Hand-over after the visit to the mast-maintenance contractor

They want an unpowered full-body exoskeleton: a worn frame that takes the weight of a backpack from shoulder-blade height to the floor past the wearer's body. Their crews carry test sets on foot to sites with no vehicle access, and sore backs cost them shifts. They own the equipment, share it between crews and pay for every repair.

**What it must do**
- Carry a 20 kg pack, lashed on with four 20 mm webbing straps.
- Each leg, straight, takes 750 N. End stops hold 60 N m at the hip, both fore-and-aft and sideways, 60 N m at the knee and 20 N m at the ankle.
- Let the wearer walk, squat and stoop: back 50° forward; hip 100° forward, 20° back and 25° out; knee 100°; ankle 30° each way. Some help in straightening up is wanted.
- Weigh under 7.5 kg without the pack.
- Pass a 600 mm door.

**Who wears it**
- Hip joints 880 to 950 mm above the floor in work shoes; up to 370 mm across the hips and 800 to 950 mm round them.
- Shoes 250 to 290 mm long, up to 95 mm wide.
- Leg length is reset between shifts without tools. Every closure opens with one hand.

**Where and how long**
- Full shifts outdoors, in rain and dust. Nobody will grease it.
- Their fitter has hand tools only, and wants to change worn parts on site.

**Business**
- 120 a year. It is a premium product: weight and repair come before price, but the price will be compared.
- We are a small workshop for wearable equipment. There is no money for mould tools at this volume, and one small team assembles everything by hand.

No standard was named.

## Design

**What the pack and the floor do to the frame**

The pack is lashed on about 125 mm behind the hip joints, so 200 N makes at least 25 N m backward about them, and more with a deep pack. With unpowered hips the wearer must hold that, through a belt and shoulder straps. The frame carries weight but cannot balance itself.

The 750 N on one leg is the harder case. A leg outside the wearer's own stands 202 mm from the centreline, while the force runs from a pivot near the spine to the sole. At the hip it passes 157 mm inboard: 750 N × 0.157 m = 118 N m of sideways bending. This sizes the legs.

**Legs outside the wearer's own**

A frame that ends at a hip belt would be lighter, but leaves the load on the wearer's legs. Bars between the thighs would shorten the lever, but would rub at every step. I run the legs outside and accept the bending.

Each leg has four hinges: abduction behind the pelvis, hip, knee and ankle. All turn freely; the wearer moves them. There is no hip twist and the knee is a plain hinge, so padded cuffs must absorb those small motions.

**A back that bends but does not sag**

A rigid back bar would stop the wearer rounding the back. A steel leaf 130 mm long, bent 60°, has a radius of 124 mm. At 1.5 mm thick it is already at 1,250 MPa, and 40 mm wide it gives only 19 N m. The pack's 6 to 11 N m along the column would fold it back by about 30°.

Instead, six links at 19 mm pitch make seven joints of 8.6°, together 60°. Upright, each member stands on the flat rear seat of the one below, so the pack closes the column. A 2.5 mm cord 13 mm behind the pivots is drawn out 13.7 mm at full bend against two springs. Upright they give 2 × 536 N × 13 mm = 13.9 N m, and at full bend 2 × 1,009 N × 13 mm = 26 N m. The 4.3 mm chrome-silicon wire then sees about 825 MPa. The cord, a braid that breaks at 5 kN, carries 1 kN. A bronze sheave in the hub shares the pull between its two runs.

With the back fully bent and the pelvis upright, the pack pulls forward with about 200 N × 0.28 m = 56 N m, and with more once the pelvis tips. The springs give just under half, less the cord's friction; the wearer's back gives the rest. Stronger springs would fight every small bend.

**A metal beam under a printed shell**

A printed leg would be cheapest. But a solid 24 mm square of PA12 has 2,304 mm³, and 118 N m puts 51 MPa in it, past the 48 MPa it bears; a thicker one would still bow far more than metal. So a milled 7075-T6 beam, 24 mm wide with walls of 2.4 to 3 mm, runs from each hip or ankle pin to the sliding knee bar. PA12 shells with 1.5 mm walls only cover it.

The knee bars are 16 mm fore and aft and 18 mm across the leg, thickest the way they bend. The upper bar is weakest at its 8 mm slot, with 415 mm³ left. A lever of 121 mm plus an estimated 26 mm of bow gives 110 N m and 265 MPa, against 503 MPa at yield. The bow is still to be tested.

**Pivots that run dry**

Ball bearings would need seals and more width. Flanged bushes with a PTFE lining need no grease, and run on hardened, ground 420 stainless pins. The bushes allow 140 MPa:

- Abduction, 12 mm pin: 750 N × 0.100 m = 75 N m, 55 MPa.
- Hip, 16 mm: 118 N m over 25 mm of length, 71 MPa.
- Knee, 15 mm: 103 N m with the bow, over 20 mm, 103 MPa.
- Ankle, 10 mm: 54 N m with the bow, over 19 mm, 90 MPa. An eye no wider than the strut, 14 mm, would leave 16 mm and 127 MPa, and the plain radial load and the chamfered mouths of the bores would take that to about 150 MPa, just past the limit. So the eye stands out 3 mm toward the foot and holds bushes 9 mm long. Less the chamfers, 18 mm bear: 6 × 54,000 / (10 × 18²) = 100 MPa, and the radial load adds 4 MPa. With the push at mid-sole the knee is the tightest, with about 117 MPa by the same sum.

Stops are 6 mm hardened pins in slots. The sideways hip stop is loaded hardest: 60 N m at 14.5 mm radius is 4.1 kN, which bends its pin across a 26 mm gap with up to 690 MPa, so a soft pin would not do. The knee stops 2° past straight, so load keeps a straight leg straight.

**Fitting one frame to a crew**

A friction clamp with two faces would need about 2.5 kN of grip to hold 750 N at a friction of 0.15, and would slip when dirty. A sprung 6 mm pin in one of seven holes, 10 mm apart, holds it at 27 MPa in shear. A knob pulls it. Thigh and shin each adjust by 30 mm either way.

Zero to four 4.76 mm spacers a side, with screws to suit, set 356 to 394 mm between the hip caps. The leg sums above are for one spacer a side; three more move each leg 14 mm out and add about 10 N m at the hip, which takes its bushes to 77 MPa. The toe cap slides 60 mm on two rails of the heel plate and is screwed at one of six settings. Those rails, 15 × 4.76 mm each, have 113 mm³ together, so the ankle stop's 20 N m gives 177 MPa.

**Making 120 a year**

Handed shells, back plate, saddles and the plastic foot parts are nylon powder prints, which need no moulds. Their walls stay thin, with ribs and bosses for heat-set inserts. Beams, links and hub are milled, with pockets open to a face and rounded inside corners. Covers, spacers and clamps are laser-cut sheet. Pins are turned, hardened and ground. Vest, cuffs and straps are cut from flat cloth and sewn. Bushes, spherical bearings, dowels, buckles, ladder locks and dial lace reels are bought. There are no electric cables; the only runs are the lumbar cord and the cuff laces.

**Putting it together and keeping it going**

Inserts are melted in, and bushes, hip pins and ankle pins pressed in, first. Each leg is built round its knee, whose pin is pressed through the joined bars, then its locks, cuffs and foot are fitted. The arms are pinned to the hub and the column is stacked on it. The cord is threaded and its eyes pinned; two nuts, reached from above, draw the springs down from their free length. Back plate, legs and vest follow. Cord, cuffs, locks and covers come off again with hand tools. Bushes, spherical bearings and pressed pivot pins need a press, so we offer the knee, hip link, ankle strut, leg beam, and the hub with its arms, column and springs as spares with these pressed in. Each comes off whole with hand tools.

**Check against the brief**

- 20 kg pack: to be tested, for the share that reaches the floor and for how deep a pack the wearer can balance. The back plate has four slots, 24 mm long, for its straps.
- 750 N a leg: to be tested. Beams and bars have margin against yield by calculation; their fatigue at the slot and the lock holes is still to be worked out. The knee bushes bear about 117 and the ankle bushes about 104 of their 140 MPa when the floor pushes at mid-sole. At the sole's inner edge, 44 mm further in, the ankle's lever grows to 110 mm and its bushes see about 158 MPa: missed, so the ankle needs a thicker pin or longer bushes.
- Stops of 60 and 20 N m: sized for these loads; to be proof-loaded.
- Motion: met. Back 60°; hip 120° forward, 25° back, 30° out; knee 110°; ankle 35° each way. Near full stoop the vest touches a pelvic arm and folds.
- Help in straightening up: met in part, at most 26 of about 56 N m with the pelvis upright.
- Mass under 7.5 kg: first budget 5.6 kg, sum of the pieces about 6.4 kg; to be weighed.
- 600 mm door: met, 510 mm over the knobs at the widest setting.
- Hip height: met. The pivots stand 854 to 974 mm up; the 11 mm sole makes the need 891 to 961 mm. The back has no length setting, which limits who fits well; the crews' back lengths must be asked for, and a setting added if they need it.
- Hip width and girth: met, to 394 mm across and from about 710 to 1,050 mm round.
- Shoes: met in length and width, 240 to 300 mm long and 105 mm wide; missed for room beside the ankle. The ankle cap stands 37 mm from the middle of the heel cup; an ankle about 75 mm across the bones fills that before the shoe is on, so the pivot must move outward from the heel cup, with the ankle sums redone, and then be tried on.
- Leg length without tools, one-hand closures: met, with knobs, side-release buckles, pull-to-release reels and thumb tabs.
- Rain, dust, full shifts: to be tested; the bushes have no seals.
- Repair with hand tools: met with whole spares, which make a repair dearer, so the contractor must be asked whether they suit; missed for single bushes, spherical bearings and pressed pivot pins, which need a press. The treads, and the strap pads over the strap screws, are glued: they have to be peeled off and glued afresh.
- Price: not costed.

design.py (build123d, millimetres) builds the pieces and their assembly, and ends with product, the parts list, where each made piece names the folder of its shop programs. Its other words: bodies: what moves as one, the first standing still; joins: how the copies of a body hold; joints: a tree, each at 0 in the pose drawn; stops: copies that meet at the end of a range; springs: their two ends; cables: drawn only; order: each copy with the way it comes from, and how far; show: about six seconds of the product at work; stands: false if it is held, hung or bolted down; mounted: what a wall, door or bench holds; slings: cloth or cord fast to two bodies; carries: the load of its use; yearly: how many are made in a year; spec: the ratings, loads, sizes and flows of such a product; tools: tool points with their payload. Part 1 of 4:

FILE: design.py
"""Passive full-body exoskeleton: a back plate on a sprung lumbar column, a pelvic hub and two adjustable legs.

The wearer faces -x, and the left side is -y. Leg pieces have x down the leg, z outward and, on the left, y backward.
"""
import functools
import math
from bisect import bisect
from itertools import accumulate

from build123d import *


# Skeleton
LEFT, RIGHT = SIDES = (-1, 1)
HIP_Z, LEG_Y = 889.5, 202  # height of the hip pivots in the stride; middle plane of the knee bars, which leaves 366 clear between the hip caps
THIGH, SHIN = 428, 382
STRIDE = {LEFT: (19.5, 5, 4.5), RIGHT: (-18, 0, 12)}  # hip forward, knee bent, toes up
HIP_RANGE, KNEE_RANGE, ANKLE_RANGE, ABDUCTION_RANGE = (-25, 120), (-2, 110), (-35, 35), (-15, 30)

# Fits and standard parts. Every thread but those of the cord's nuts is fitted with medium threadlocker.
LEAD_IN = 0.5
RUNNING = 0.03  # off a pin that runs in a bush
END_PLAY = 0.1
SWIVEL_PRESS = 0.03  # off the seat of an outer ring
DOWEL_PRESS = 0.02  # off the holes that hold an m6 dowel
CLEAR = {3: 3.4, 4: 4.5, 5: 5.5, 6: 6.6}
PITCH = {3: 0.5, 4: 0.7, 5: 0.8, 6: 1, 8: 1.25, 12: 1.5}
THREAD_RELIEF, COUNTERSUNK = 2, 2.24  # the head of an ISO 10642 screw, in diameters
INSERT_D, INSERT_HOLE, BOSS_D = 5.6, 9.2, 12  # the hole and boss of a brass heat-set insert M4
INSERT_L, INSERT_ROOT = 8.1, 5.66  # it is drawn to the roots of its knurls, whose crests, 6.3 across, melt into the hole's wall
HEAD_ROOM = 9  # round an M4 button head
BUSH_WALL = 1
ARM_BUSH, HIP_BUSH, KNEE_BUSH, ANKLE_BUSH = (12, 12, 20), (16, 12, 24), (15, 9, 23), (10, 9, 18)
PIN_PRESS = 0.04  # on a ground pivot pin, over its reamed seat
SWIVEL_BORE, SWIVEL_BALL, SWIVEL_D, SWIVEL_W, SWIVEL_RING = 4, 8, 12, 5, 3  # ISO 12240-1 GE 4 C
SWIVEL_SHOULDER = 10.5  # the bore of the shoulder on which its outer ring stops
NUT = (7, 3.2, 5)  # ISO 10511 M4 lock nut: across flats, height of the hexagon, height
SHELL_WALL, RIB = 1.5, 1.2  # the printed leg shells cover the beams, and carry no load
CLOTH = 3  # padded fabric

# Lumbar column: x backward, z up, about a link's lower pivot
LINKS, LINK_PITCH, LINK_BEND = 6, 19, 5.5
LINK_FRONT, LINK_REAR, LINK_W, LINK_EDGE = 14, 16, 26, 3
CHEEK_R, SOCKET_R = 9, 9.7
CORNER_R = 2.1  # inside corners
TONGUE_R, TONGUE_W, FORK_W, FORK_DEPTH = 8, 4, 5.05, 8.6
LUMBAR_FORWARD, LUMBAR_SIDE = 8.6, 3  # at each of the seven joints, from the hollow back in which the members stand on each other's rear seats
CORD_D, CORD_HOLE, CORD_MOUTH, CORD_X, CORD_Y = 2.5, 3.8, 0.3, 13, 8.5  # the holes pass the cord's soft eyes
PAD_T, PAD_W, PAD_FRONT, PAD_REAR, PAD_AT = 10, 44, 24, 3, (-1.2, 8.8)

# Spine bar: about the top pivot, z along the spring box
SPINE_LEAN = 19
HEAD_H, HEAD_SLOT = 18, 3  # its pale head, and the cord's ways in it, which are open to the rear
CORD_BEND_R, CORD_BEND_FROM, CORD_SLANT, GUIDE_R = 20, 1.5, 42, 8  # the cord bends on 16 diameters, forward in the head and back on a guide beside the neck
NECK_W, NECK_FOOT = 9, (-11, 3)
BOX_FROM, BOX_TO, BOX_FRONT, BOX_T, BOX_W = 74, 221, -34.5, 25, 52.5
BOX_GRIP, BOX_RAMP, BOX_STEP_R, BOSS_SLOT = 20, (77, 218), 5.1, (22, 15)  # thickness at its screws; where its rear face rises from that; length and width of a slot for each boss of the back plate
BOX_MIDDLE_W, FLANK_FOOT, FLANK_STEP = 32, 12, (16, 165)  # beside its middle it is cut back under the narrow end of the back plate: depth at the foot; depth and height where that ends
SPRING_Y, SPRING_SEAT, SPRING_POCKET, CORD_SLOT, CORD_SLOT_DEPTH = 12.5, 88, 23.5, 3.5, 14
SEAT_T, SEAT_SPIGOT, SEAT_HOLE = 2.5, 3, 10
CORD_SPRING_D, CORD_SPRING_WIRE, CORD_SPRING_FITTED, CORD_SPRING_FREE, CORD_SPRING_COILS = 23, 4.3, 99.5, 115, 15  # chrome-silicon wire, shot-peened and preset, with ground ends
CROSSHEAD_T, CROSSHEAD_PULL, CROSSHEAD_SLACK, NUT_WAY, NUT_WAY_DEPTH = 5, 13.7, 15, 11, 18  # a socket spanner reaches each nut from above
TERMINAL_Y = 10.25  # inboard of the springs' axes, in line with the cord's guides
TERMINAL_THREAD, TERMINAL_PROUD, TERMINAL_KEY = 38, 24, (2, 2)  # so much stands over the crosshead that the nuts start on the free springs; a key in the tip holds it
TERMINAL_D, TERMINAL_L, TERMINAL_FORK, TERMINAL_PIN = 8, 53, (3, 11), (3, 48)  # fork: width, depth; pin: diameter, from the tip
BOX_SCREWS, VEST_SCREW_Y, VEST_THREAD = [(0, 81), (0, 215)], 18.25, 8
BOX_COVER_T, VEST_CLAMP_W, VEST_CLAMP_H, YOKE_SQUEEZE = 1.52, 44, 11, 0.9

# Back plate: height over the hips, half width, x of its edge, x of its crown, depth of the flutes, wall
BACK = [(252.5, 19, 59, 84, 0, 3), (278, 22, 61, 85, 0, 3), (308, 30, 72, 95, 0, 2.5), (338, 37, 84, 107, 1.5, 2.5), (376, 47, 95, 123, 4.5, 2.5),
        (415, 64, 100, 139, 8, 3), (442, 82, 100, 145, 9, 3.5), (460, 97, 95, 141, 5, 3.5), (484, 100, 91, 131, 0, 3.5), (507, 101, 88, 119, 0, 6.5),
        (530, 114, 78, 105, 0, 7.5), (556, 117, 74, 88, 0, 7.5)]
BACK_LEAN = 2  # of its own axis
BACK_SECTION = [(0, 1, 0.6), (0.12, 0.995, 0.4), (0.26, 0.98, 0), (0.42, 0.92, 0.1), (0.58, 0.8, 0.6), (0.73, 0.63, 0), (0.86, 0.4, 0.4), (0.95, 0.19, 0), (1, 0, 0)]  # across, depth, flute
BACK_TOP = [(0, 545), (24, 545), (62, 554), (96, 550), (135, 544)]
HORN_TIP, HORN_ROOT = ((80, 115, 542), 12.5), ((92, 95, 508), 6.5)  # centre and radius of a round lobe
HORN_POCKET, HORN_POCKET_DEPTH = [(62, 550.5), (26, 542), (76, 511), (94, 516), (99, 546)], 4.5  # a rim runs along the top
HORN_RIBS, HORN_CROSS_RIB, HORN_RIB_T = (48, 62, 76), 532, 2.4
PACK_SLOTS, PACK_SLOT_L, PACK_SLOT_W, PACK_SLOT_TURN = [(58, 497), (56, 483)], 24, 4.5, 20  # for 20 mm webbing
BACK_RIBS, BACK_RIB_T, BACK_RIB_DEPTH = (462, 490), 2.6, 16

# Vest: inside of the waist panels, along its own axis: height, front, rear, half width
VEST_AT, VEST_TILT = (-30, 85), 8
VEST_SEAM_X = 12  # sewn from three panels and a yoke
VEST_OPENING = 84  # the buckles lie in the open between its front edges
VEST = [(0, -113, 109.5, 126), (25, -109, 93.5, 120), (60, -105, 72, 112), (95, -109, 55, 109), (125, -120, 46, 113), (152, -135, 39, 118)]
YOKE_RISE, YOKE_FRONT, YOKE_HALF = 100, -150, 124
YOKE_EDGE = [(0, 236), (12, 234), (20, 226), (24, 210), (26, 185), (27, 150), (30, 123), (38, 107), (59, 87), (83, 61), (103, 45), (129, 28), (155, 16), (164, 14)]  # angle from the back, height
# Two belts are sewn inside the vest and close it. Their ends turn outward round the buckle's bars: the left one is stitched down, and the right one is the tail that the wearer pulls,
# which lies doubled on the outside. Drawn pulled right in, the hip belt lets out to 1050 round and the waist belt to 900
BELT_W, BELT_T, HIP_BELT_Z, WAIST_BELT_Z = 38, 1.5, 1, 112
BELT_HEM, BELT_FOLD, BELT_TAIL = 158, 50, 155  # angles from the back of the left end, and of the tail's fold and end
BUCKLE_W, BUCKLE_T, BUCKLE_BAR, BUCKLE_SLOT = 43.5, 8.5, (30, 5.5, 5), 4  # side-release buckle for 38 mm webbing; bar: from the middle, length, thickness
BUCKLE_PAD = (64, 46)
BUCKLE_MOUTH, BUCKLE_RING, BUCKLE_POCKET, BUCKLE_PRONG = 15, 7.5, (31, 36.5, 5.5), 4
# The belt plate lies inside the hip belt, and is screwed through belt and vest to two posts of the hub
BELT_PLATE_T, BELT_PLATE_Z, BELT_PLATE_FLAT, BELT_PLATE_BEND = 2.28, (-37, 29), 35, (55, 25)  # bend: outer radius, angle
BELT_WING_L, BELT_WING_RISE, BELT_WING_R = 50, 20, 14
BELT_POST_Y, BELT_POST_W, BELT_POST_H, BELT_SCREW_Z, BELT_THREAD, BELT_GRIP = 12.5, 10, 7.3, (-18.5, -30.5), 10.5, 4.3
SACRUM_T = 8
# Left shoulder strap, and the webbing that leads its pull down the vest: x, y, height over the hips, half width
STRAP = [(-102, -108, 248, 5), (-111, -103, 274, 8), (-119, -89, 332, 16), (-107, -81, 411, 16), (-84, -75, 463, 16), (-48, -66, 517, 15), (-7, -60, 551, 12.5),
         (23, -59, 557, 12.5), (44, -59, 551, 12.5), (59, -59, 539, 12.5)]
WEBBING = [(-20, -126, 99, 6), (-43, -117, 134, 6), (-63, -109, 168, 6), (-80, -106, 206, 6), (-93, -109, 241, 6), (-103, -105, 264, 6)]
WEBBING_T, WEBBING_ACROSS = 2, (-0.81, 0.28, -0.52)
# Each strap runs through a ladder lock behind the shoulder, and its tail comes forward over it to the wearer's hand; drawn pulled in, it lets out by 180
STRAP_T, STRAP_TAIL, STRAP_SETTLE, STRAP_GAP = 2, 220, 36, 0.5  # over the third length the tail comes down from the lock's bar onto the strap
LADDER_BAR, LADDER_PITCH, LADDER_SIDE, LADDER_TAB = 4, 11, 2.5, (-13, -7, 2.5)  # ladder lock for 25 mm webbing; tab: from, to, thickness
LOOP_SCREWS, LOOP_HEM, LOOP_SETTLE = 31, 22, 15  # a loop of webbing holds the lock: from its bar to the clamp's screws, and to the end that is stitched back
STRAP_CLAMP, STRAP_CLAMP_T, STRAP_PITCH, STRAP_PAD_T = (14, 27), 3.04, 13, 5

# Hub: about the lowest lumbar pivot, x backward along the abduction axes
HUB_TILT, HUB_AT = 25, (135, 70)  # from the hips, along the tilted axes
HUB_OUTLINE, HUB_CORNER = [(13, -5), (48, -14), (48, -38), (36, -49)], 7
HUB_PLATE, HUB_CHEEK = 8, 7  # each arm turns between the plate and a cheek in front of it
HUB_CHEEK_TO, HUB_CHEEK_Z, HUB_CHEEK_R, HUB_POCKET = 47, (-41, -13), 11, (13, 17, 30, -30)  # pocket between the posts: width, length, depth, height
HUB_LABEL = (30, 4, 1, -43)  # length, width, depth, height
ARM_PIVOT, ARM_STOP_R, ARM_STOP_D = (35, -27), 14.5, 6
SHEAVE_AT, SHEAVE_D, SHEAVE_W, SHEAVE_BORE, SHEAVE_GROOVE, SHEAVE_POCKET, SHEAVE_PILOT, SHEAVE_THREAD = -15, 19, 5, 9, 3, 20.6, 7.5, 17
BOSS_CAP_D, BOSS_CAP_H, BOSS_CAP_THREAD_L, BOSS_CAP_KEY = 26, 15, 8.5, (5, 4)  # key socket: across flats, depth
HUB_PIN_HEAD, HUB_PIN_BORE = (16, 10), 8
CLIP_T, CLIP_GROOVE, CLIP_EDGE = 1, (11.5, 1.1), 2  # DIN 471 12 x 1; groove: diameter, width
CLIP_B, CLIP_LUG, CLIP_GAP, CLIP_HOLE = 1.8, (3.4, 3.3), 3.3, 1.7  # lug: width, height

# Pelvic arm and hip link
ARM_T, ARM_H, ARM_RISE, ARM_BEND_R, ARM_TAIL, ARM_EDGE = 12, 24, 9, 40, 17.5, 2
ARM_EYE, ARM_EYE_TO, ARM_EYE_BLEND = 24, 12, 7  # the eye's length along the pivot, and its reach from it
# The arm flares into a pad with two rows of screws, which stay shut under 110 N m. Places are from the hip pivot along the abduction axis, and up from the arm's middle
ARM_PAD, ARM_PAD_H, ARM_FLARE_TO, ARM_FLARE_R = (46, 87), 38, 106, 12
ARM_SCREWS, ARM_DOWEL = [(x, up) for x in (56, 78) for up in (-11, 11)], 67
ARM_THREAD, ARM_DOWEL_L, ARM_DOWEL_DEPTH = 9.6, 20, 8
# Spacers between pad and hip link set the pelvis's width: none to four a side leave 356 to 394 between the hip caps, each with screws and dowel 5 longer. One a side is drawn
SPACER_T, SPACER_INSET, SPACER_R = 4.76, 1, 5
EYE_R, EYE_T, EYE_Z, LINK_KINK, LINK_ROUND = 17, 14, -8, 20, 2.5
TRIANGLE = [(-32, 60, 16), (-10, 87, 20), (93, 87, 8), (97, 54, 10), (57, 36, 50)]  # corner and its radius
WINDOW, WINDOW_R = [(-14, 70), (59, 70), (4, 18)], 7
KNUCKLE, KNUCKLE_BLEND = (82, 59, 73, 8.5, 3.5), 5  # x, from, to, radius, height
OUTER_FLUTES, INNER_FLUTES, FLUTE_R, FLUTE_DEPTH = [[(31, 26), (55, 48)], [(56, 65), (56, 72)]], [[(-6, 78), (36, 78)]], 6, 1.2
STUD_AT, STUD_SEAT, STUD_SEAT_D, STUD_HEX, STUD_H = (-20, 61), -9.5, 14.3, 15.875, 11
STUD_COLLAR_D, STUD_NECK, STUD_THREAD_L = 13.5, (9, 2.5, 6.5), 9  # neck: diameter, from, to
EYE_BOSS_R, EYE_BOSS_TOP, EYE_ROOM = 16.5, 8, 0.7  # the eye's boss reaches into the thigh beam, to give the bushes their length
HIP_STOP_R, HIP_STOP_D, HIP_STOP_L, HIP_STOP_DEPTH, HIP_STOP_PINS = 22.5, 6, 20, 5, (25, 88)
HIP_STOP_LUG, HIP_STOP_LUG_TOP = [(-14, 0), (-14, 5, 8), (-6, 29, 6), (9, 29, 10), (30, 12, 25), (40, 12), (40, 0)], 17  # on the thigh beam
STOP_PLAY, STOP_VENT = 0.4, 3  # a stop slot over its pin; the hole through the floor on which a pin stops
HIP_CAP, HIP_CAP_THREAD, HIP_CAP_KEY = (22, 3), (8, 10), (4, 2.5)  # the pin is pressed through the beam from behind; only its cap shows
HIP_CAP_SPIGOT, SPIGOT_PLAY = (11, 4), 0.1  # the thin cap's key socket ends in a spigot, which sits in the pin
PIN_COLLAR, HIP_PIN_BORE = 1.5, (11, 13)  # width and height of the collar on which a hip or ankle pin stops; the bore in that end, and its depth

# Leg beams: x from the hip or ankle pivot toward the knee. Each is one piece from the pivot's pin to the knee bar's carrier, and takes the 750 N that bend the leg outward.
# Toward the leg it shows the shell's grid of ribs. Radius and top of the pivot's boss; its face there, and the ramp from it to the carrier; where the top falls to the carrier's;
# the ribs between its cells, and the one from which these have no floor; the shell's screw, whose cell is open outward; sunk panels in the face, as x, y, length, width and turn
BEAM_W, BEAM_WALL, BEAM_FLOOR, BEAM_RIB, BEAM_NECK, BEAM_ROOM = 24, 3, 1.8, 2, 40, 0.4
CELL_R, PANEL_R, PANEL_DEPTH, SCREW_FLOOR = 4.2, 1.7, 2, 4
THIGH_BEAM = dict(boss=14, top=24, face=0, ramp=(72, 150), fall=(96, 189), ribs=(28, 52, 84, 120, 148), windows=84, screw=40,
                  panels=[(23, -3, 6, 13, -8), (40, 0, 22, 18, 0), (62, -13, 20, 12, 0)])  # the last one clears the anchor stud
SHIN_BEAM = dict(boss=12, top=17.5, face=1.1, ramp=(62, 142), fall=(), ribs=(18, 34, 58, 87, 116), windows=87, screw=46, panels=[(46, 0, 22, 18, 0)])

# Leg shells: x along the leg; y of the front edge, the two creases and the rear edge; z of the section's foot, the creases and the crown
THIGH_SHELL = [(-26, -22, -19, 30, 38, 1, 10, 31), (-2, -26, -23, 35, 44, 1, 11, 31), (14, -33, -27, 41, 55, 1, 11, 31),
               (35, -41, -32, 45, 64, 0, 10, 31), (62, -47, -35, 47, 68, -3, 10, 30),
               (90, -50, -36, 47, 67, -6, 9, 30), (126, -48, -35, 46, 59, -11, 5, 29), (170, -40, -32, 42, 50, -13, 3, 27), (205, -36, -30, 39, 45, -13, 1, 26),
               (276, -31, -26, 31, 36, -13, 0, 23), (312, -28, -24, 27, 32, -13, -1, 22), (332, -24, -21, 23, 27, -13, -2, 20), (345, -19, -15, 16, 20, -13, -4, 13), (352, -16, -12, 13, 17, -13, -7, -2)]
SHELL_CROWN = [(0, 1), (0.36, 0.98), (0.68, 0.89), (0.89, 0.56), (1, 0)]  # between the creases: across, high
THIGH_RIM = [(-40, 2), (62, 2), (150, -11), (360, -11)]
THIGH_NOTCHES, NOTCH_W, NOTCH_RIB = [(168, -30), (131, 44)], 8, (22, 18)  # the U-shaped rib round each: reach past its end, width
THIGH_RIBS, THIGH_LONG_RIB_Y = (*THIGH_BEAM["ribs"][1:], 188, 216), 28  # a plain grid
HIP_RINGS, HIP_SPOKES, ANKLE_RINGS, ANKLE_SPOKES = (18, 26), 10, (11, 26), 14  # ribs round the pivots
SHIN_SHELL = [(83, -16, -12, 12, 16, -13, -7, -3), (93, -21, -17, 17, 21, -13, -5, 11), (104, -26, -22, 22, 27, -13, -2, 20), (130, -31, -27, 31, 39, -13, -1, 22), (160, -38, -33, 36, 45, -13, 0, 23),
              (183, -40, -35, 35, 44, -13, 0, 24), (211, -36, -32, 29, 36, -12, 1, 25), (256, -30, -27, 22, 28, -7, 4, 25), (304, -25, -22, 19, 23, -1, 7, 24), (355, -22, -19, 17, 20, 0, 9, 24),
              (380, -21, -18, 16, 19, 0, 9, 24), (403, -20, -17, 15, 18, 0, 9, 24)]
SHIN_RIM = [(70, -11), (200, -11), (300, 1), (345, 2), (420, 2)]
SHIN_RIBS = (212, 240, *[SHIN - x for x in SHIN_BEAM["ribs"][2:]])
RIB_SUNK = 3  # under the rim

# Knee bars: about the knee
BAR_W, BAR_T, BAR_L, BAR_EDGE = 16, 18, 204, 1  # thickest across the leg, the way that it is bent
KNEE_R, KNEE_BLEND, FORK_T, FORK_SLOT_TO, FORK_TAPER, FORK_NECK = 17.5, 40, 31, 24, (28, 58), 42
BAR_SLOT, BAR_SLOT_W = (42, 98), 8
KNEE_STOP_R, KNEE_STOP_AT, KNEE_STOP_D, KNEE_STOP_L = 16, -15, 6, 30
KNEE_PIN_END = 14  # the pin is pressed flush through both cheeks, and its step stops on the far one
LOCK_AT, LOCK_HOLES, LOCK_STEP, LOCK_HOLE_D = 152, 7, 10, 6.1
GROOVE_W, GROOVE_DEPTH, STOP_SCREW = 7, 2.4, 3

# Carrier, the beam's end in which a knee bar slides, and its lock: about the lock pin, x toward the knee
CHANNEL_FROM, CARRIER_FROM, CARRIER_TO, CARRIER_TOP, CARRIER_FALL, LINER_T = -87, -40, 46, 17.5, 19, 1.5
ROOF = (-55, 34)  # the channel's roof begins at the first, and is pocketed up to the second
SHELL_EAR, MOUTH_EAR, EAR_BLEND = (-32, 17.5, 5, 3), (38, 14.5, 4.5, 11), 7  # x, y, radius, thickness: the first pair is screwed to the shell; the second is tapped, and holds the cover where the bar bears on it
CARRIER_BOSS_D, CARRIER_BOSS_TOP, LOCK_THREAD, LOCK_HEX, LOCK_OPENING = 18, 22.5, 12, 14.287, 20
LOCK_PIN_D, LOCK_TIP, LOCK_GUIDE_D, LOCK_GUIDE, LOCK_STEM_D, LOCK_TRAVEL = 6, 2.5, 8, (10.8, 17), 4.5, 7
LOCK_SPIGOT_D, LOCK_SPIGOT_END, LOCK_CHAMBER_D, LOCK_TOP = 9.8, 9.4, 6.6, 33
LOCK_RELIEF, LOCK_PLAY, LOCK_STEM_R, KNOB_RELIEF = 2.5, 0.05, 0.5, 1.5
LOCK_SPRING_D, LOCK_SPRING_WIRE, LOCK_SPRING_FITTED, LOCK_SPRING_FREE, LOCK_SPRING_COILS = 6.2, 0.6, 14, 19, 7
COVER_T, SHIN_COVER_TO = 3.04, 210
COVER_WINDOWS, SHIN_COVER_WINDOWS = [(-20, 0, 26, 11), (16, 0, 18, 11)], [(-7, -20, 34, 15), (-3, 20, 42, 15), (-47, 0, 14, 50)]  # x, y, length, width
KNOB_D, KNOB_FROM, KNOB_TO, KNOB_EDGE, KNOB_HOLLOW, KNOB_THREAD = 33, 24, 39, 2.5, 29, 3
KNOB_COLLAR = (37, 23.5)  # on the shell: diameter, top

# Cuffs: middle behind the leg's axis; outer radius at two stations; top and bottom edge, outside and between the legs;
# angles from the outside toward the back of the seam, the tongue's and the saddle's edges, the reel and the lace hook; stations of the saddle's wing, the clamp plate and its screws.
# Drawn laced right in; on their tongues the thigh cuff opens by 100 and the shin cuff by 80
CUFF_Z, SADDLE_T, SADDLE_SEAT, TONGUE_T = -18.7, 2, 4, 2
SLEEVE_D, SLEEVE_HEAD, SLEEVE_PLAY = 6.5, (9, 1), 0.3  # a steel sleeve takes each carrier screw's force through the saddle
THIGH_CUFF = dict(middle=14, radii=((228, 75), (322, 57)), top=(194, 263), bottom=(330, 317), seam=-50, tongue=(-155, -34), saddle=(-84, 26), reel=(-66, 278), hook=-96,
                  wing=(228, 322), plate=(230, 266), screws=258)
SHIN_CUFF = dict(middle=-10, radii=((119, 53), (205, 50)), top=(101, 131), bottom=(213, 195), seam=50, tongue=(35, 165), saddle=(-42, 90), reel=(62, 152), hook=101,
                 wing=(107, 202), plate=(124, 152), screws=144)
SADDLE_RIDGE, SADDLE_VENT = ((38, 88), (166, 170), 1.2), (66, 184, 20, 8, 125)  # on the shin's wing: angles, stations, height; angle, station, length, width, turn
CUFF_GAP, CUFF_HOLE, CUFF_SCREW_PITCH, CUFF_PLATE = 2, 5, 40, (56, 4)
REEL_D, REEL_H, REEL_BASE, REEL_STUB, REEL_SEAT, HOOK = 19, 7, 2.5, 10, 1.5, (22, 8, 4)

# Ankle: about its pivot
STRUT_Z, STRUT_L, STRUT_R = (-14, 0), 93, 14
ANKLE_EYE, ANKLE_BOSS_R = (-17, STRUT_Z[1]), 10  # the eye's boss stands out toward the foot, to give the bushes their length
STRUT = [(-15, 14, 4), (20, 13.5, 3), (45, 13, 3), (70, 15, 7), (95, 23, 15)]  # x, half width, crown
STRUT_FLAT_TO, STRUT_POCKETS, STRUT_POCKET = 25, (27, 45, 63), (15, 16, 11)
STRUT_SCREWS, STRUT_THREAD = [(-11, -7), (11, -7), (0, 3)], 12.5  # y and z in its foot
ANKLE_STOP_R, ANKLE_STOP_D, ANKLE_STOP_L, ANKLE_STOP_DEPTH = 12.5, 6, 16, 4
ANKLE_CAP, ANKLE_CAP_THREAD, ANKLE_CAP_KEY = (17, 5), (6, 8), (3, 2)  # its key socket ends within the head

# Left foot: x backward, y inward, z up, about the ankle pivot
FOOT_Y, SOLE_Z, TREAD_T, FOOT_WALL = 60, -101, 3, 2.5
SOLE = [(54, 60), (47, 28), (35, 5), (20, -14), (0, -18), (-20, -14), (-32, 8), (-48, 25), (-75, 27), (-110, 15), (-145, 0), (-180, 3), (-206, 23), (-216, 56),
        (-206, 89), (-180, 109), (-145, 112), (-110, 102), (-75, 93), (-45, 95), (-15, 104), (15, 107), (42, 93)]
SOLE_TOP = [(-225, -80), (-200, -87), (-172, -92), (-152, -93)]
HEEL_FLAT, HEEL_R, TOE_FLAT, TOE_R = (-30, 24), 60, (-140, -98), 180  # between the two flats the sole stays level, to lie under the rails at each setting
ARCH_WINDOW = (-72, 66, 26)  # x, length, width
TOE_CAP = [(-214, 8, 104, -100, -50, 2.8), (-176, 5, 107, -100, -48, 3), (-160, 2, 110, -100, -47, 3), (-140, 1, 111, -100, -47, 3)]
TOE_OPENING = [(-146, -97), (-165, -79), (-182, -62), (-180, -55.5), (-172, -52)]
HEEL_CUP = [(-96, 47, 45.5), (-80, 46, 45.5), (-62, 43, 45), (-46, 41, 44), (-30, 44, 43), (-13, 53, 42)]  # z, rear, half width
HEEL_CUP_X, HEEL_EDGE = 10, [(-3, -97), (-2, -60), (8, -48), (26, -41), (38, -27), (54, -14)]
HEEL_OUTER_EDGE = [(24, -97), (24, -70), (27, -52), (33, -38), (36, -22)]  # behind the strut
HEEL_WINDOW, HEEL_DIMPLE = (30, -86, -50), (-42, 12, 1)  # width, from, to; height, radius of its ball, depth
# The heel plate runs on beside the window in two rails, which bear the ankle stop's 20 N m with 180 MPa. The toe cap slides on them, and is screwed on through one of six pairs of holes:
# drawn at its shortest, the foot plate takes shoes 240 to 300 long and 105 wide
HEEL_PLATE_T, HEEL_PLATE_PLAY, RAIL_W, RAIL_TO = 4.76, 0.2, 15, -165
REBATE_W, REBATE_DEPTH, REBATE_FROM, REBATE_RUN_OUT, LIP_PLAY = 2.5, 3, -85, 6, 0.4  # the toe cap's lips hook over a rebate in each rail's outer edge
WEB_SET_BACK = 6  # between the grooves the footbed ends in two blunt horns, so far from the window's end
TOE_SEAM, TOE_SCREW_X, TOE_STEP, TOE_SETTINGS, HEEL_SCREW, DIMPLE_D = -60, -130, 12, 6, (-18, 42), 6  # the mouths of the rails' tapped holes are the dimples in the footbed
HEEL_PLATE = [(-40, 32, 15), (-23, 12, 12), (-23, -15, 17), (23, -15, 17), (23, 14, 6), (4, 24, 20), (-30, 88, 25)]
SOLE_CELL, FOOTBED_T = (13, 17), 3  # the sole is pocketed from below, and the treads close the pockets
SOLE_CELLS = [(x, y) for x, ys in ((-156, (19, 60, 98)), (-141, (19, 60, 98)), (-126, (19, 60)), (-3, (73, 92)), (12, (35, 54, 73, 92)), (27, (35, 54, 73))) for y in ys]
TREAD_NOTCH, TREAD_PITCH, TREAD_HOLE = 5, 14, 12

# Sizes that follow
SLIDE_Z = BAR_T / 2 + END_PLAY
LINER_W, LINER_TOP = BAR_W + 0.15 + 2 * LINER_T, SLIDE_Z + LINER_T
CHANNEL_W = LINER_W + 0.05
COVER_Z = -SLIDE_Z - COVER_T
LOCK_REACH = (LOCK_HOLES - 1) * LOCK_STEP / 2
THIGH_LOCK = THIGH - LOCK_AT
THIGH_BEAM["lock"], SHIN_BEAM["lock"] = THIGH_LOCK, SHIN - LOCK_AT
SHELL_EARS, MOUTH_EARS = [[(x, side * y) for side in SIDES] for x, y, *_ in (SHELL_EAR, MOUTH_EAR)]
EARS, EAR_SEAT = SHELL_EARS + MOUTH_EARS, SHELL_EAR[3] - SLIDE_Z
FLANGE = BUSH_WALL + END_PLAY  # what a bush takes up at the face of its eye
FORK_GAP, ARM_GAP = BAR_T + 2 * FLANGE, ARM_EYE + 2 * FLANGE
HUB_FLOOR = LINK_REAR - HUB_PLATE
HUB_FRONT = HUB_FLOOR - ARM_GAP - HUB_CHEEK
HUB_GRIP = LINK_REAR - HUB_FRONT
ARM_X = HUB_FLOOR - FLANGE - ARM_T / 2
ARM_FACES = (ARM_T / 2 - ARM_EYE, ARM_T / 2)
ARM_STOP_MIDDLE = ARM_RISE + sum(ABDUCTION_RANGE) / 2
LINK_REACH = ((LEG_Y + EYE_Z - EYE_T / 2 - ARM_PIVOT[0]) * math.cos(math.radians(ARM_RISE))
              + (LINK_KINK - HUB_AT[1] - ARM_PIVOT[1]) * math.sin(math.radians(ARM_RISE)))  # from the arm's pivot to the hip link
ARM_REACH = LINK_REACH - SPACER_T
EYE_FACES = (EYE_Z - EYE_T / 2, EYE_BOSS_TOP)
(HIP_PIN_END, HIP_FACE), (ANKLE_PIN_END, ANKLE_FACE) = [(inner - FLANGE, outer + FLANGE) for inner, outer in (EYE_FACES, ANKLE_EYE)]
HIP_STOP_Z, ANKLE_STOP_Z = EYE_Z + EYE_T / 2 - HIP_STOP_DEPTH + STOP_PLAY, STRUT_Z[1] - ANKLE_STOP_DEPTH + STOP_PLAY
RAILS = [FOOT_Y + side * (ARCH_WINDOW[2] + RAIL_W) / 2 for side in SIDES]
SOLE_SCREWS = [*[(TOE_SCREW_X, y) for y in RAILS], HEEL_SCREW]
TOE_CAP_HOLES = [(TOE_SCREW_X + k * TOE_STEP, y) for y in RAILS for k in range(TOE_SETTINGS)]
VEST_SCREWS = [(side * VEST_SCREW_Y, BOX_SCREWS[1][1]) for side in SIDES]
BELT_SCREWS = [(side * BELT_POST_Y, z) for side in SIDES for z in BELT_SCREW_Z]
SHEAVE_X = CORD_X - SHEAVE_W / 2
SHEAVE_DEPTH = LINK_REAR - SHEAVE_X + 0.2
SPRING_X = BOX_FRONT + SPRING_POCKET / 2
CROSSHEAD_Z = SPRING_SEAT + CORD_SPRING_FITTED
HEAD_TURN = SPINE_LEAN + HUB_TILT - LINKS * LINK_BEND  # the spring box leans so much further than the top joint


# ---------------------------------------------------------------- shapes that several pieces use

UP, DOWN = (Align.CENTER, Align.CENTER, Align.MIN), (Align.CENTER, Align.CENTER, Align.MAX)


def polar(r, angle):
    return r * math.cos(math.radians(angle)), r * math.sin(math.radians(angle))


def between(rows, x):
    """The row at x, on curves through the given rows that never overshoot them; straight on beyond the ends."""
    k = min(max(bisect([r[0] for r in rows], x) - 1, 0), len(rows) - 2)
    rate = lambda i: [(v - u) / (rows[i + 1][0] - rows[i][0]) for u, v in zip(rows[i], rows[i + 1])]
    slope = lambda i: [2 * p * q / (p + q) if p * q > 0 else 0 for p, q in zip(rate(max(i - 1, 0)), rate(min(i, len(rows) - 2)))]
    h = rows[k + 1][0] - rows[k][0]
    t = (x - rows[k][0]) / h
    if not 0 <= t <= 1:
        return tuple(u + r * t * h for u, r in zip(rows[k], rate(k)))
    return tuple((1 + 2 * t) * (1 - t) ** 2 * a + t * (1 - t) ** 2 * h * p + t * t * (3 - 2 * t) * b + t * t * (t - 1) * h * q
                 for a, b, p, q in zip(rows[k], rows[k + 1], slope(k), slope(k + 1)))


def steps(start, end, count):
    return [start + (end - start) * k / count for k in range(count + 1)]


def arch(x, y0, y1, z0, z1, n):
    """A section across x that stands on z0: n is 2 for half an ellipse and 6 for nearly square."""
    y, half, high = (y0 + y1) / 2, (y1 - y0) / 2, z1 - z0
    fine = [Vector(x, y + half * math.copysign(abs(math.cos(t)) ** (2 / n), math.cos(t)), z0 + high * round(math.sin(t), 12) ** (2 / n)) for t in steps(0, math.pi, 400)]
    run = [0, *accumulate((b - a).length for a, b in zip(fine, fine[1:]))]
    spots = [(bisect(run, s) - 1, s) for s in steps(0, run[-1], 12)[1:-1]]
    points = [fine[0], *(fine[i] + (fine[i + 1] - fine[i]) * ((s - run[i]) / (run[i + 1] - run[i])) for i, s in spots), fine[-1]]
    ways = [Vector(0, 0, way * run[-1] / 12) for way in (1, -1)]
    return Wire([Edge.make_spline(points, ways, parameters=list(range(13)), scale=False), Edge.make_line(points[-1], points[0])])


def creased(x, y0, y1, z0, z1, front, rear, high):
    """A leg shell's section: a crown between two low wings; front, rear and high place the creases, as shares of its width and height."""
    a, b, crease = y0 + (y1 - y0) * front, y1 - (y1 - y0) * rear, z0 + (z1 - z0) * high
    curve = lambda points: Edge.make_spline([Vector(x, y, z) for y, z in points], parameters=list(range(len(points))))
    wing = lambda edge, root: curve([(edge, z0), (edge + (root - edge) * 0.35, z0 + (crease - z0) * 0.62), (root, crease)])
    crown = [((a + b) / 2 + (b - a) / 2 * across, crease + (z1 - crease) * up) for across, up in [(-u, v) for u, v in SHELL_CROWN[:0:-1]] + SHELL_CROWN]
    return Wire([wing(y0, a), curve(crown), wing(y1, b), Edge.make_line((x, y0, z0), (x, y1, z0))])


def dome(row, depth):
    """Rows that close an end over depth."""
    x, y0, y1, z0, z1, *form = row
    y = (y0 + y1) / 2
    return [(x + depth * (1 - math.sqrt(1 - f * f)), y + (y0 - y) * f, y + (y1 - y) * f, z0, z0 + (z1 - z0) * f, *form) for f in (0.12, 0.2, 0.3, 0.4, 0.5, 0.6, 0.7, 0.8, 0.9)]


def body(section, rows, wall=0, start=0, end=0):
    """A smooth solid along x through rows (x, y0, y1, z0, z1, ...); start and end: depth of a dome there. With wall, the room inside it, open below."""
    if wall:
        slope = lambda x: between(rows, x + 0.5)[4] - between(rows, x - 0.5)[4]
        rows = [(x, y0 + wall, y1 - wall, z0 - 1, z1 - wall * min(math.hypot(1, slope(x)), 1.6), *form) for x, y0, y1, z0, z1, *form in rows]
    for way, depth in ((1, start), (-1, end)):
        first, *rest = rows[::way]
        first = (first[0] + way * (wall if depth else -bool(wall)), *first[1:])
        rows = ((dome(first, way * (depth - wall)) if depth else [first]) + rest)[::way]
    run = [0, *accumulate(math.hypot(b[0] - a[0], max(abs(v - u) for u, v in zip(a[1:5], b[1:5]))) for a, b in zip(rows, rows[1:]))]
    table = [(s, *r) for s, r in zip(run, rows)]
    crowd = 0.8 * bool(start or end)  # the sections lie closer where a dome turns
    shares = [t + crowd * (math.sin(math.pi * t / 2) ** 2 - t) for t in steps(0, 1, 40 if run[-1] > 200 else 18)]
    return Solid.make_loft([section(*between(table, share * run[-1])[1:]) for share in shares])


def band(folds, thickness):
    """Cloth or a thin wall through its straight fold lines (one end, other end, normal), so that it unrolls flat."""
    return Solid.make_loft([Wire.make_polygon([a, b, b + n * thickness, a + n * thickness]) for a, b, n in folds])


def rounded(corners):
    """A polygon of (x, y) or (x, y, radius) corners."""
    with BuildSketch() as flat:
        with BuildLine():
            Polyline(*[c[:2] for c in corners], close=True)
        make_face()
        for x, y, *radius in corners:
            if radius:
                fillet(flat.vertices().sort_by_distance((x, y, 0))[0], radius[0])
    return flat.sketch if flat.face().normal_at().Z > 0 else Sketch([-flat.face()])


def stop_slot(radius, pin, start, end):
    """The curved slot in which a stop pin goes from one angle to the other."""
    early = math.degrees(STOP_PLAY / 2 / radius)
    with BuildSketch() as flat:
        SlotArc(Edge.make_circle(radius, start_angle=start + early, end_angle=end - early), pin + STOP_PLAY)
    return flat.sketch


def turned(profile):
    """A round piece about z from its outline of (diameter, z) points; a third size rounds that corner."""
    with BuildPart() as piece:
        with BuildSketch(Plane.XZ):
            add(rounded([(d / 2, z, *radius) for d, z, *radius in profile]))
        revolve(axis=Axis.Z)
    return piece.part


def drilled(d, depth, mouth=0, thread=None):
    """The room of a hole down from z = 0 with its drill point and a countersunk mouth; thread: (major diameter, depth)."""
    top = thread[0] if thread else d
    wall = [(top, -thread[1]), (d, -thread[1])] if thread else []
    lip = [(top + 2 * mouth, 0), (top, -mouth)] if mouth else [(top, 0)]
    return turned([(0, 0), *lip, *wall, (d, -depth), (0, -depth - 0.3 * d)])


def tapped(size, depth):
    """A blind tapped hole, drilled three pitches deeper than its thread."""
    return drilled(size - PITCH[size], depth + 3 * PITCH[size], thread=(size, depth))


def bore(d, z0, z1, low=LEAD_IN, high=LEAD_IN):
    """The room of a through hole with a lead-in at each mouth."""
    foot = [(d + 2 * low, z0), (d, z0 + low)] if low else [(d, z0)]
    head = [(d, z1 - high), (d + 2 * high, z1)] if high else [(d, z1)]
    return turned([(0, z0), *foot, *head, (0, z1)])


def hex_socket(flats, depth):
    """The room of a broached key socket down from z = 0, over its pilot hole."""
    with BuildPart() as room:
        with BuildSketch():
            RegularPolygon(flats / 2, 6, major_radius=False)
        extrude(amount=-depth)
        add(drilled(flats + 0.1, depth + 1))
    return room.part


def facing(origin, z_dir, x_dir=None):
    return Plane(origin=origin, z_dir=z_dir, x_dir=x_dir).location


FLIP = Rot(180, 0, 0)


# ---------------------------------------------------------------- lumbar column and spine bar

LINK_TOP = Pos(0, 0, LINK_PITCH) * Rot(0, LINK_BEND, 0)  # the next joint
STOP_RISE = LINK_FRONT * math.tan(math.radians(LUMBAR_FORWARD / 2))


def tongue_end(top):
    """Side outlines of a member that hangs in a fork, up to the given corners: beside the tongue, and through it."""
    foot = [(-LINK_FRONT, STOP_RISE), (0, 0), (LINK_REAR, 0)]
    with BuildSketch() as side:
        add(rounded(foot + top))
        Circle(SOCKET_R, mode=Mode.SUBTRACT)
        fillet([side.vertices().sort_by_distance((way * SOCKET_R, 0, 0))[0] for way in SIDES], CORNER_R)
    with BuildSketch() as tongue:
        add(rounded(foot + top))
        Circle(TONGUE_R)
        fillet([tongue.vertices().sort_by_distance((way * TONGUE_R, 1, 0))[0] for way in SIDES], CORNER_R)
    return side.sketch, tongue.sketch

@functools.cache
def link_outlines():
    top = Pos(0, LINK_PITCH) * Rot(0, 0, -LINK_BEND)
    at = lambda x, z: tuple((top * Pos(x, z)).position)[:2]
    onto = lambda x, a, b: (x, a[1] + (b[1] - a[1]) * (x - a[0]) / (b[0] - a[0]))
    side, tongue = tongue_end([onto(LINK_REAR, at(0, 0), at(LINK_REAR, 0)), at(0, 0), onto(-LINK_FRONT, at(0, 0), at(-LINK_FRONT, -STOP_RISE))])
    outlines = []
    for lower in (side, tongue):
        with BuildSketch() as flat:
            add(lower)
            with Locations(top):
                Circle(CHEEK_R)
            fillet([flat.vertices().sort_by_distance((*at(way * CHEEK_R, -1), 0))[0] for way in SIDES], CORNER_R)
        outlines.append(flat.sketch)
    return outlines


def rear_rounds(z0, z1):
    """What the rounding of the two rear edges takes off a member of the column."""
    with BuildPart() as off:
        with BuildSketch(Plane.XY.offset(z0)):
            with Locations((LINK_REAR, 0)):
                Rectangle(2 * LINK_EDGE, LINK_W + 2)
            with Locations((LINK_REAR - LINK_W / 2, 0)):
                RectangleRounded(LINK_W, LINK_W, LINK_EDGE, mode=Mode.SUBTRACT)
        extrude(amount=z1 - z0)
    return off.part


ACROSS = Rot(-90, 0, 0)  # z along a lumbar pin
CORD_HOLES = [(CORD_X, side * CORD_Y) for side in SIDES]
LINK_SEAT = LINK_PITCH - CORD_X * math.tan(math.radians(LINK_BEND))  # the height of the upper seat at the cord


def swivel_seat():
    """The room of a spherical bearing's outer ring, whose shoulder sets it in the middle of the tongue."""
    with BuildPart() as room:
        add(bore(SWIVEL_D - SWIVEL_PRESS, -SWIVEL_RING / 2, TONGUE_W / 2, 0, 0.3))
        Cylinder(SWIVEL_SHOULDER / 2, TONGUE_W)
    return ACROSS * room.part


def make_lumbar_link():
    side, tongue = link_outlines()
    with BuildPart() as link:
        extrude(Plane.XZ * side, LINK_W / 2, both=True)
        extrude(Plane.XZ * tongue, TONGUE_W / 2, both=True)
        with Locations(LINK_TOP * Pos(0, 0, -FORK_DEPTH)):
            Box(3 * LINK_REAR, FORK_W, LINK_PITCH, align=UP, mode=Mode.SUBTRACT)
        add(rear_rounds(0, LINK_PITCH), mode=Mode.SUBTRACT)
        add(swivel_seat(), mode=Mode.SUBTRACT)
        add(LINK_TOP * ACROSS * bore(SWIVEL_BORE - DOWEL_PRESS, -LINK_W / 2, LINK_W / 2, 0.3, 0.3), mode=Mode.SUBTRACT)
        with Locations(*CORD_HOLES):
            add(bore(CORD_HOLE, 0, LINK_SEAT + CORD_MOUTH, CORD_MOUTH, 2 * CORD_MOUTH), mode=Mode.SUBTRACT)
    return link.part


def make_lumbar_pad():
    with BuildPart() as pad:
        with BuildSketch():
            add(rounded([(-PAD_REAR, -PAD_W / 2, 1), (-PAD_REAR, PAD_W / 2, 1), (-PAD_FRONT, PAD_W / 2, 3), (-PAD_FRONT, -PAD_W / 2, 3)]))
            Rectangle(2 * LINK_FRONT, LINK_W + 2, mode=Mode.SUBTRACT)
        extrude(amount=PAD_T)
    return pad.part


HEAD = Rot(0, -HEAD_TURN, 0)  # the top joint, seen from the spring box
# The centres of the cord's two bends, as x and z
HEAD_BEND = tuple((HEAD * Pos(CORD_X - CORD_BEND_R, 0, CORD_BEND_FROM)).position)[::2]
GUIDE_X = SPRING_X + CORD_BEND_R
GUIDE_BEND = (GUIDE_X, HEAD_BEND[1] + (2 * CORD_BEND_R - polar(GUIDE_X - HEAD_BEND[0], CORD_SLANT)[0]) / polar(1, CORD_SLANT)[1])
CORD_BED_R = CORD_BEND_R - CORD_D / 2


def cord_way():
    """Side outline of what a slot for the cord takes out of the head."""
    with BuildSketch() as flat:
        with BuildLine():
            bend = CenterArc(HEAD_BEND, CORD_BED_R, 0, CORD_SLANT)
            run = PolarLine(bend @ 1, HEAD_H, 90 + CORD_SLANT)
            Polyline(run @ 1, (2 * LINK_REAR, (run @ 1).Y), (2 * LINK_REAR, HEAD_BEND[1]), bend @ 0)
        make_face()
    return flat.sketch


def cord_guide():
    """Side outline of the lugs on the neck that turn the cord into line with the springs."""
    with BuildSketch() as flat:
        with Locations(GUIDE_BEND):
            Circle(CORD_BED_R)
            with Locations(polar(-CORD_BED_R, CORD_SLANT / 2)):
                Circle(GUIDE_R, mode=Mode.INTERSECT)
    return flat.sketch


@functools.cache
def spine_outlines():
    """Side outlines of the head, the neck with all that is as thin, the tongue, and the spring box's middle and flanks."""
    turn = Rot(0, 0, HEAD_TURN)
    level = (SPINE_LEAN - HEAD_TURN) / 2
    top = lambda x: (x, HEAD_H + x * math.tan(math.radians(level)))
    head, tongue = [turn * outline for outline in tongue_end([top(LINK_REAR), top(-LINK_FRONT)])]
    foot = [tuple((turn * Pos(x, HEAD_H - 4)).position)[:2] for x in NECK_FOOT]
    land, rear, rise = BOX_FRONT + BOX_GRIP, BOX_FRONT + BOX_T, BOX_T - BOX_GRIP
    upper = [(rear, BOX_RAMP[1] - rise), (land, BOX_RAMP[1], BOX_STEP_R), (land, BOX_TO), (BOX_FRONT, BOX_TO), (BOX_FRONT, BOX_FROM)]
    box = rounded([(land, BOX_FROM), (land, BOX_RAMP[0], BOX_STEP_R), (rear, BOX_RAMP[0] + rise), *upper])
    flank = rounded([(BOX_FRONT + FLANK_FOOT, BOX_FROM), (BOX_FRONT + FLANK_STEP[0], FLANK_STEP[1], BOX_STEP_R), (rear, FLANK_STEP[1]), *upper])
    with BuildSketch() as neck:
        add(rounded([*foot, (land, BOX_FROM), (BOX_FRONT, BOX_FROM)]))
        add(head)
        add(box)
        fillet([neck.vertices().sort_by_distance((x, z + 4, 0))[0] for x, z in foot], CORNER_R)
    return head, neck.sketch, tongue, box, flank


def spring_pocket():
    """Seen from the front of the spring box: two spring slots and the crosshead's room."""
    half, rib = SPRING_Y + SPRING_POCKET / 2, SPRING_Y - SPRING_POCKET / 2
    low, high = CROSSHEAD_Z - CROSSHEAD_PULL, CROSSHEAD_Z + CROSSHEAD_T + CROSSHEAD_SLACK
    inner, relief = TERMINAL_Y - NUT_WAY / 2, high + CORNER_R + END_PLAY
    right = [(rib, low), (rib, SPRING_SEAT - SEAT_T, CORNER_R), (half, SPRING_SEAT - SEAT_T, CORNER_R), (half, relief, CORNER_R), (inner, relief, CORNER_R), (inner, high)]
    return rounded(right + [(-y, *rest) for y, *rest in right[::-1]])


def nut_ways():
    """Seen from the front: the ways from the top of the spring box to the crosshead's nuts."""
    with BuildSketch() as flat:
        with Locations(*[(side * TERMINAL_Y, BOX_TO) for side in SIDES]):
            Rectangle(NUT_WAY, 4 * NUT_WAY)
    return flat.sketch


def boss_slots():
    """The slots in the rear of the spring box, on whose floors the back plate's bosses are screwed down."""
    inward = (BOSS_SLOT[0] - BOSS_SLOT[1]) / 2
    with BuildSketch() as flat:
        with Locations(*[(y, z - end * inward) for (y, z), end in zip(BOX_SCREWS, SIDES)]):
            SlotOverall(*BOSS_SLOT, rotation=90)
    return flat.sketch


def make_spine_bar():
    head, neck, tongue, box, flank = spine_outlines()
    front = Plane.YZ.offset(BOX_FRONT)
    with BuildPart() as bar:
        for outline, width in ((head, LINK_W), (neck, NECK_W), (cord_guide(), LINK_W), (tongue, TONGUE_W), (box, BOX_MIDDLE_W), (flank, BOX_W)):
            extrude(Plane.XZ * outline, width / 2, both=True)
        add(HEAD * rear_rounds(0, 2 * HEAD_H), mode=Mode.SUBTRACT)
        add(swivel_seat(), mode=Mode.SUBTRACT)
        for side in SIDES:
            extrude(Plane.XZ.offset(side * CORD_Y) * cord_way(), HEAD_SLOT / 2, both=True, mode=Mode.SUBTRACT)
        extrude(front * spring_pocket(), SPRING_POCKET, mode=Mode.SUBTRACT)
        extrude(front * nut_ways(), NUT_WAY_DEPTH, mode=Mode.SUBTRACT)
        extrude(front.offset(BOX_GRIP) * boss_slots(), BOX_T - BOX_GRIP, mode=Mode.SUBTRACT)
        with BuildSketch(front):
            with Locations(*[(side * TERMINAL_Y, (BOX_FROM + SPRING_SEAT) / 2) for side in SIDES]):
                Rectangle(CORD_SLOT, SPRING_SEAT - BOX_FROM + 2)
        extrude(amount=CORD_SLOT_DEPTH, mode=Mode.SUBTRACT)
        with BuildSketch(front):
            with Locations(*BOX_SCREWS):
                Circle(CLEAR[4] / 2)
        extrude(amount=BOX_T, mode=Mode.SUBTRACT)
        with Locations(*[front.location * Pos(*at) * FLIP for at in VEST_SCREWS]):
            add(tapped(3, VEST_THREAD), mode=Mode.SUBTRACT)
    return bar.part


def make_crosshead():
    with BuildPart() as crosshead:
        with BuildSketch():
            Rectangle(SPRING_POCKET - 0.3, 2 * SPRING_Y + SPRING_POCKET - 0.3)
            with Locations(*[(0, side * TERMINAL_Y) for side in SIDES]):
                Circle(CLEAR[4] / 2, mode=Mode.SUBTRACT)
        extrude(amount=CROSSHEAD_T)
    return crosshead.part


def make_spring_cover():
    with BuildPart() as cover:
        with BuildSketch():
            with Locations((0, (BOX_FROM + BOX_TO) / 2)):
                RectangleRounded(BOX_W, BOX_TO - BOX_FROM, 2)
            with Locations(*BOX_SCREWS):
                Circle(CLEAR[4] / 2, mode=Mode.SUBTRACT)
            with Locations(*VEST_SCREWS):
                Circle(CLEAR[3] / 2, mode=Mode.SUBTRACT)
        extrude(amount=BOX_COVER_T)
    return cover.part


def make_vest_clamp():
    with BuildPart() as clamp:
        with BuildSketch():
            SlotOverall(VEST_CLAMP_W, VEST_CLAMP_H)
            with Locations(*[(y, 0) for y, z in VEST_SCREWS]):
                Circle(CLEAR[3] / 2, mode=Mode.SUBTRACT)
        extrude(amount=BOX_COVER_T)
    return clamp.part


def coil(d, wire, fitted):
    return turned([(d, 0), (d, fitted), (d - 2 * wire, fitted), (d - 2 * wire, 0)])


def make_cord_spring():
    return coil(CORD_SPRING_D, CORD_SPRING_WIRE, CORD_SPRING_FITTED)


def make_spring_seat():
    """Bridges the cord slot and centres a spring; the cord passes through it."""
    spigot, hole = CORD_SPRING_D - 2 * CORD_SPRING_WIRE - 0.5, SEAT_HOLE
    return turned([(hole, -SEAT_T), (CORD_SPRING_D - 3, -SEAT_T), (CORD_SPRING_D, 1.5 - SEAT_T), (CORD_SPRING_D, 0), (spigot, 0), (spigot, SEAT_SPIGOT - LEAD_IN), (spigot - 2 * LEAD_IN, SEAT_SPIGOT), (hole, SEAT_SPIGOT)])


def terminal_blank():
    thread = [(d, -TERMINAL_THREAD - z) for d, z in thread_end(4, 0, TERMINAL_THREAD)]
    return turned([(0, -TERMINAL_L), (TERMINAL_D, -TERMINAL_L), (TERMINAL_D, -TERMINAL_THREAD - 1), (TERMINAL_D - 2, -TERMINAL_THREAD), *thread])


def make_cord_terminal():
    """A threaded fork, its tip at z = 0; the cord's eye goes round its pin."""
    with BuildPart() as terminal:
        add(terminal_blank())
        add(hex_socket(*TERMINAL_KEY), mode=Mode.SUBTRACT)
        with Locations((0, 0, -TERMINAL_L)):
            Box(2 * TERMINAL_D, *TERMINAL_FORK, align=UP, mode=Mode.SUBTRACT)
        with Locations(Pos(0, 0, -TERMINAL_PIN[1]) * ACROSS):
            Cylinder((TERMINAL_PIN[0] - DOWEL_PRESS) / 2, 2 * TERMINAL_D, mode=Mode.SUBTRACT)
    return terminal.part


# ---------------------------------------------------------------- hub, pelvic arms and hip links

PELVIS = Pos(0, 0, HIP_Z) * Rot(0, -HUB_TILT, 0)
HUB = PELVIS * Pos(HUB_AT[0], 0, HUB_AT[1])
COLUMN = list(accumulate([LINK_TOP] * LINKS, lambda below, step: below * step, initial=HUB))  # the seven joints
SPINE = COLUMN[-1] * Rot(0, HEAD_TURN, 0)
ARM_PIVOTS = [(side * ARM_PIVOT[0], ARM_PIVOT[1]) for side in SIDES]
ARM_STOPS = [(side * (ARM_PIVOT[0] - polar(ARM_STOP_R, ARM_STOP_MIDDLE)[0]), ARM_PIVOT[1] - polar(ARM_STOP_R, ARM_STOP_MIDDLE)[1]) for side in SIDES]


def hub_plate():
    """Seen along the abduction axes."""
    right = [(LINK_W / 2, TONGUE_R), (*HUB_OUTLINE[0], 5), *[(*corner, HUB_CORNER) for corner in HUB_OUTLINE[1:]]]
    return rounded(right + [(-y, *rest) for y, *rest in right[::-1]])


def hub_cheek():
    with BuildSketch() as cheek:
        with Locations((0, sum(HUB_CHEEK_Z) / 2)):
            RectangleRounded(2 * HUB_CHEEK_TO, HUB_CHEEK_Z[1] - HUB_CHEEK_Z[0], HUB_CHEEK_R)
    return cheek.sketch


def belt_posts():
    with BuildSketch() as posts:
        with Locations(*[(side * BELT_POST_Y, sum(BELT_SCREW_Z) / 2) for side in SIDES]):
            SlotCenterToCenter(BELT_SCREW_Z[0] - BELT_SCREW_Z[1], BELT_POST_W, rotation=90)
    return posts.sketch


def hub_pocket():
    with BuildSketch() as pocket:
        with Locations((0, HUB_POCKET[3])):
            RectangleRounded(*HUB_POCKET[:2], 5)
    return pocket.sketch


def make_hub():
    rear, front, bottom = Plane.YZ.offset(LINK_REAR), Plane.YZ.offset(HUB_FRONT), HUB_CHEEK_Z[0]
    fork = [(LINK_REAR, 0), (-TONGUE_R, 0), (-TONGUE_R, -STOP_RISE), (-LINK_FRONT, -STOP_RISE),
            (-LINK_FRONT, HUB_CHEEK_Z[1]), (HUB_FRONT, HUB_CHEEK_Z[1]), (HUB_FRONT, bottom), (LINK_REAR, bottom)]
    with BuildPart() as hub:
        extrude(rear * hub_plate(), -HUB_PLATE)
        Box(3 * LINK_REAR, 2 * LINK_W, 2 * TONGUE_R, align=UP, mode=Mode.SUBTRACT)
        with BuildSketch(Plane.XZ):
            add(rounded(fork))
            Circle(TONGUE_R)
        extrude(amount=LINK_W / 2, both=True)
        extrude(front * hub_cheek(), HUB_CHEEK)
        extrude(front * belt_posts(), -BELT_POST_H)
        extrude(front * hub_pocket(), HUB_POCKET[2], mode=Mode.SUBTRACT)
        with Locations((0, 0, -FORK_DEPTH)):
            Box(3 * LINK_REAR, FORK_W, LINK_PITCH, align=UP, mode=Mode.SUBTRACT)
        add(ACROSS * bore(SWIVEL_BORE - DOWEL_PRESS, -LINK_W / 2, LINK_W / 2, 0.3, 0.3), mode=Mode.SUBTRACT)
        with Locations(rear):
            with Locations(*ARM_PIVOTS):
                add(bore(ARM_BUSH[0], -HUB_GRIP, 0, 0, 0.3), mode=Mode.SUBTRACT)
            with Locations(*ARM_STOPS):
                add(bore(ARM_STOP_D - DOWEL_PRESS, -HUB_GRIP, 0, 0, 0.3), mode=Mode.SUBTRACT)
            with Locations((0, SHEAVE_AT)):
                Cylinder(SHEAVE_POCKET / 2, SHEAVE_DEPTH, align=DOWN, mode=Mode.SUBTRACT)
                Cylinder(SHEAVE_BORE / 2, SHEAVE_PILOT, align=DOWN, mode=Mode.SUBTRACT)
                add(tapped(6, SHEAVE_THREAD), mode=Mode.SUBTRACT)
        with BuildSketch(rear):
            with Locations((0, HUB_LABEL[3])):
                SlotOverall(*HUB_LABEL[:2])
        extrude(amount=-HUB_LABEL[2], mode=Mode.SUBTRACT)
        with Locations(*[facing((HUB_FRONT - BELT_POST_H, *at), (-1, 0, 0)) for at in BELT_SCREWS]):
            add(tapped(4, BELT_THREAD), mode=Mode.SUBTRACT)
        with Locations(*CORD_HOLES):
            add(drilled(CORD_HOLE, -SHEAVE_AT - 2, CORD_MOUTH), mode=Mode.SUBTRACT)
    return hub.part


def countersunk(size, through, over=0):
    """The room of an ISO 10642 screw down from z = 0."""
    head = COUNTERSUNK * size
    return turned([(0, over), *[(head, over)] * bool(over), (head, 0), (CLEAR[size], (CLEAR[size] - head) / 2), (CLEAR[size], -through), (0, -through)])


def belt_wing():
    """In the flat, from the end of its bend; its lower edge rises with the vest's hem."""
    low, high = BELT_PLATE_Z
    return rounded([(0, low), (BELT_WING_L, low + BELT_WING_RISE, BELT_WING_R), (BELT_WING_L, high, BELT_WING_R), (0, high)])


def belt_layer(over, thickness, hole):
    """A sheet with a flat middle and two wings that follow the pelvis, so far over the belt plate's back; z points at the wearer."""
    (radius, angle), (low, high) = BELT_PLATE_BEND, BELT_PLATE_Z
    bend = Axis((BELT_PLATE_FLAT / 2, 0, radius), (0, -1, 0))
    with BuildPart() as layer:
        with Locations((0, low, over)):
            Box(BELT_PLATE_FLAT / 2, high - low, thickness, align=Align.MIN)
        revolve(layer.faces().sort_by(Axis.X)[-1], bend, angle)
        extrude((Pos(BELT_PLATE_FLAT / 2, 0, over) * belt_wing()).rotate(bend, angle), thickness)
        mirror(about=Plane.YZ)
        with Locations(*[(*at, over) for at in BELT_SCREWS]):
            Cylinder(hole / 2, thickness, align=UP, mode=Mode.SUBTRACT)
    return layer.part


def make_belt_plate():
    return belt_layer(0, BELT_PLATE_T, CLEAR[4])


def make_sacrum_pad():
    return belt_layer(BELT_PLATE_T, SACRUM_T, HEAD_ROOM)


def make_sheave():
    """Lets the two runs of the cord share their pull when the column leans; it only rocks a few degrees."""
    root = CORD_Y - CORD_D / 2
    with BuildPart() as sheave:
        with BuildSketch(Plane.XZ):
            with Locations((SHEAVE_BORE / 2, 0)):
                Rectangle((SHEAVE_D - SHEAVE_BORE) / 2, SHEAVE_W, align=Align.MIN)
            with Locations((root + SHEAVE_GROOVE, SHEAVE_W / 2)):
                SlotOverall(2 * SHEAVE_GROOVE, SHEAVE_GROOVE, mode=Mode.SUBTRACT)
        revolve(axis=Axis.Z)
    return sheave.part


def thread_end(size, z, length):
    """Outline of a male thread that runs down from a shoulder at z, with its relief and chamfer."""
    pitch = PITCH[size]
    root, relief = size - 1.5 * pitch, THREAD_RELIEF if size > 4 else KNOB_RELIEF
    return [(root, z), (root, z - relief), (size, z - relief), (size, z - length + 0.75 * pitch), (root, z - length), (0, z - length)]


def head_end(d, height, edge=LEAD_IN):
    """Outline of a head that stands on z = 0."""
    return [(0, height), (d - 2 * edge, height), (d, height - edge), (d, 0)]


AXLE_L = SHEAVE_PILOT - 0.3
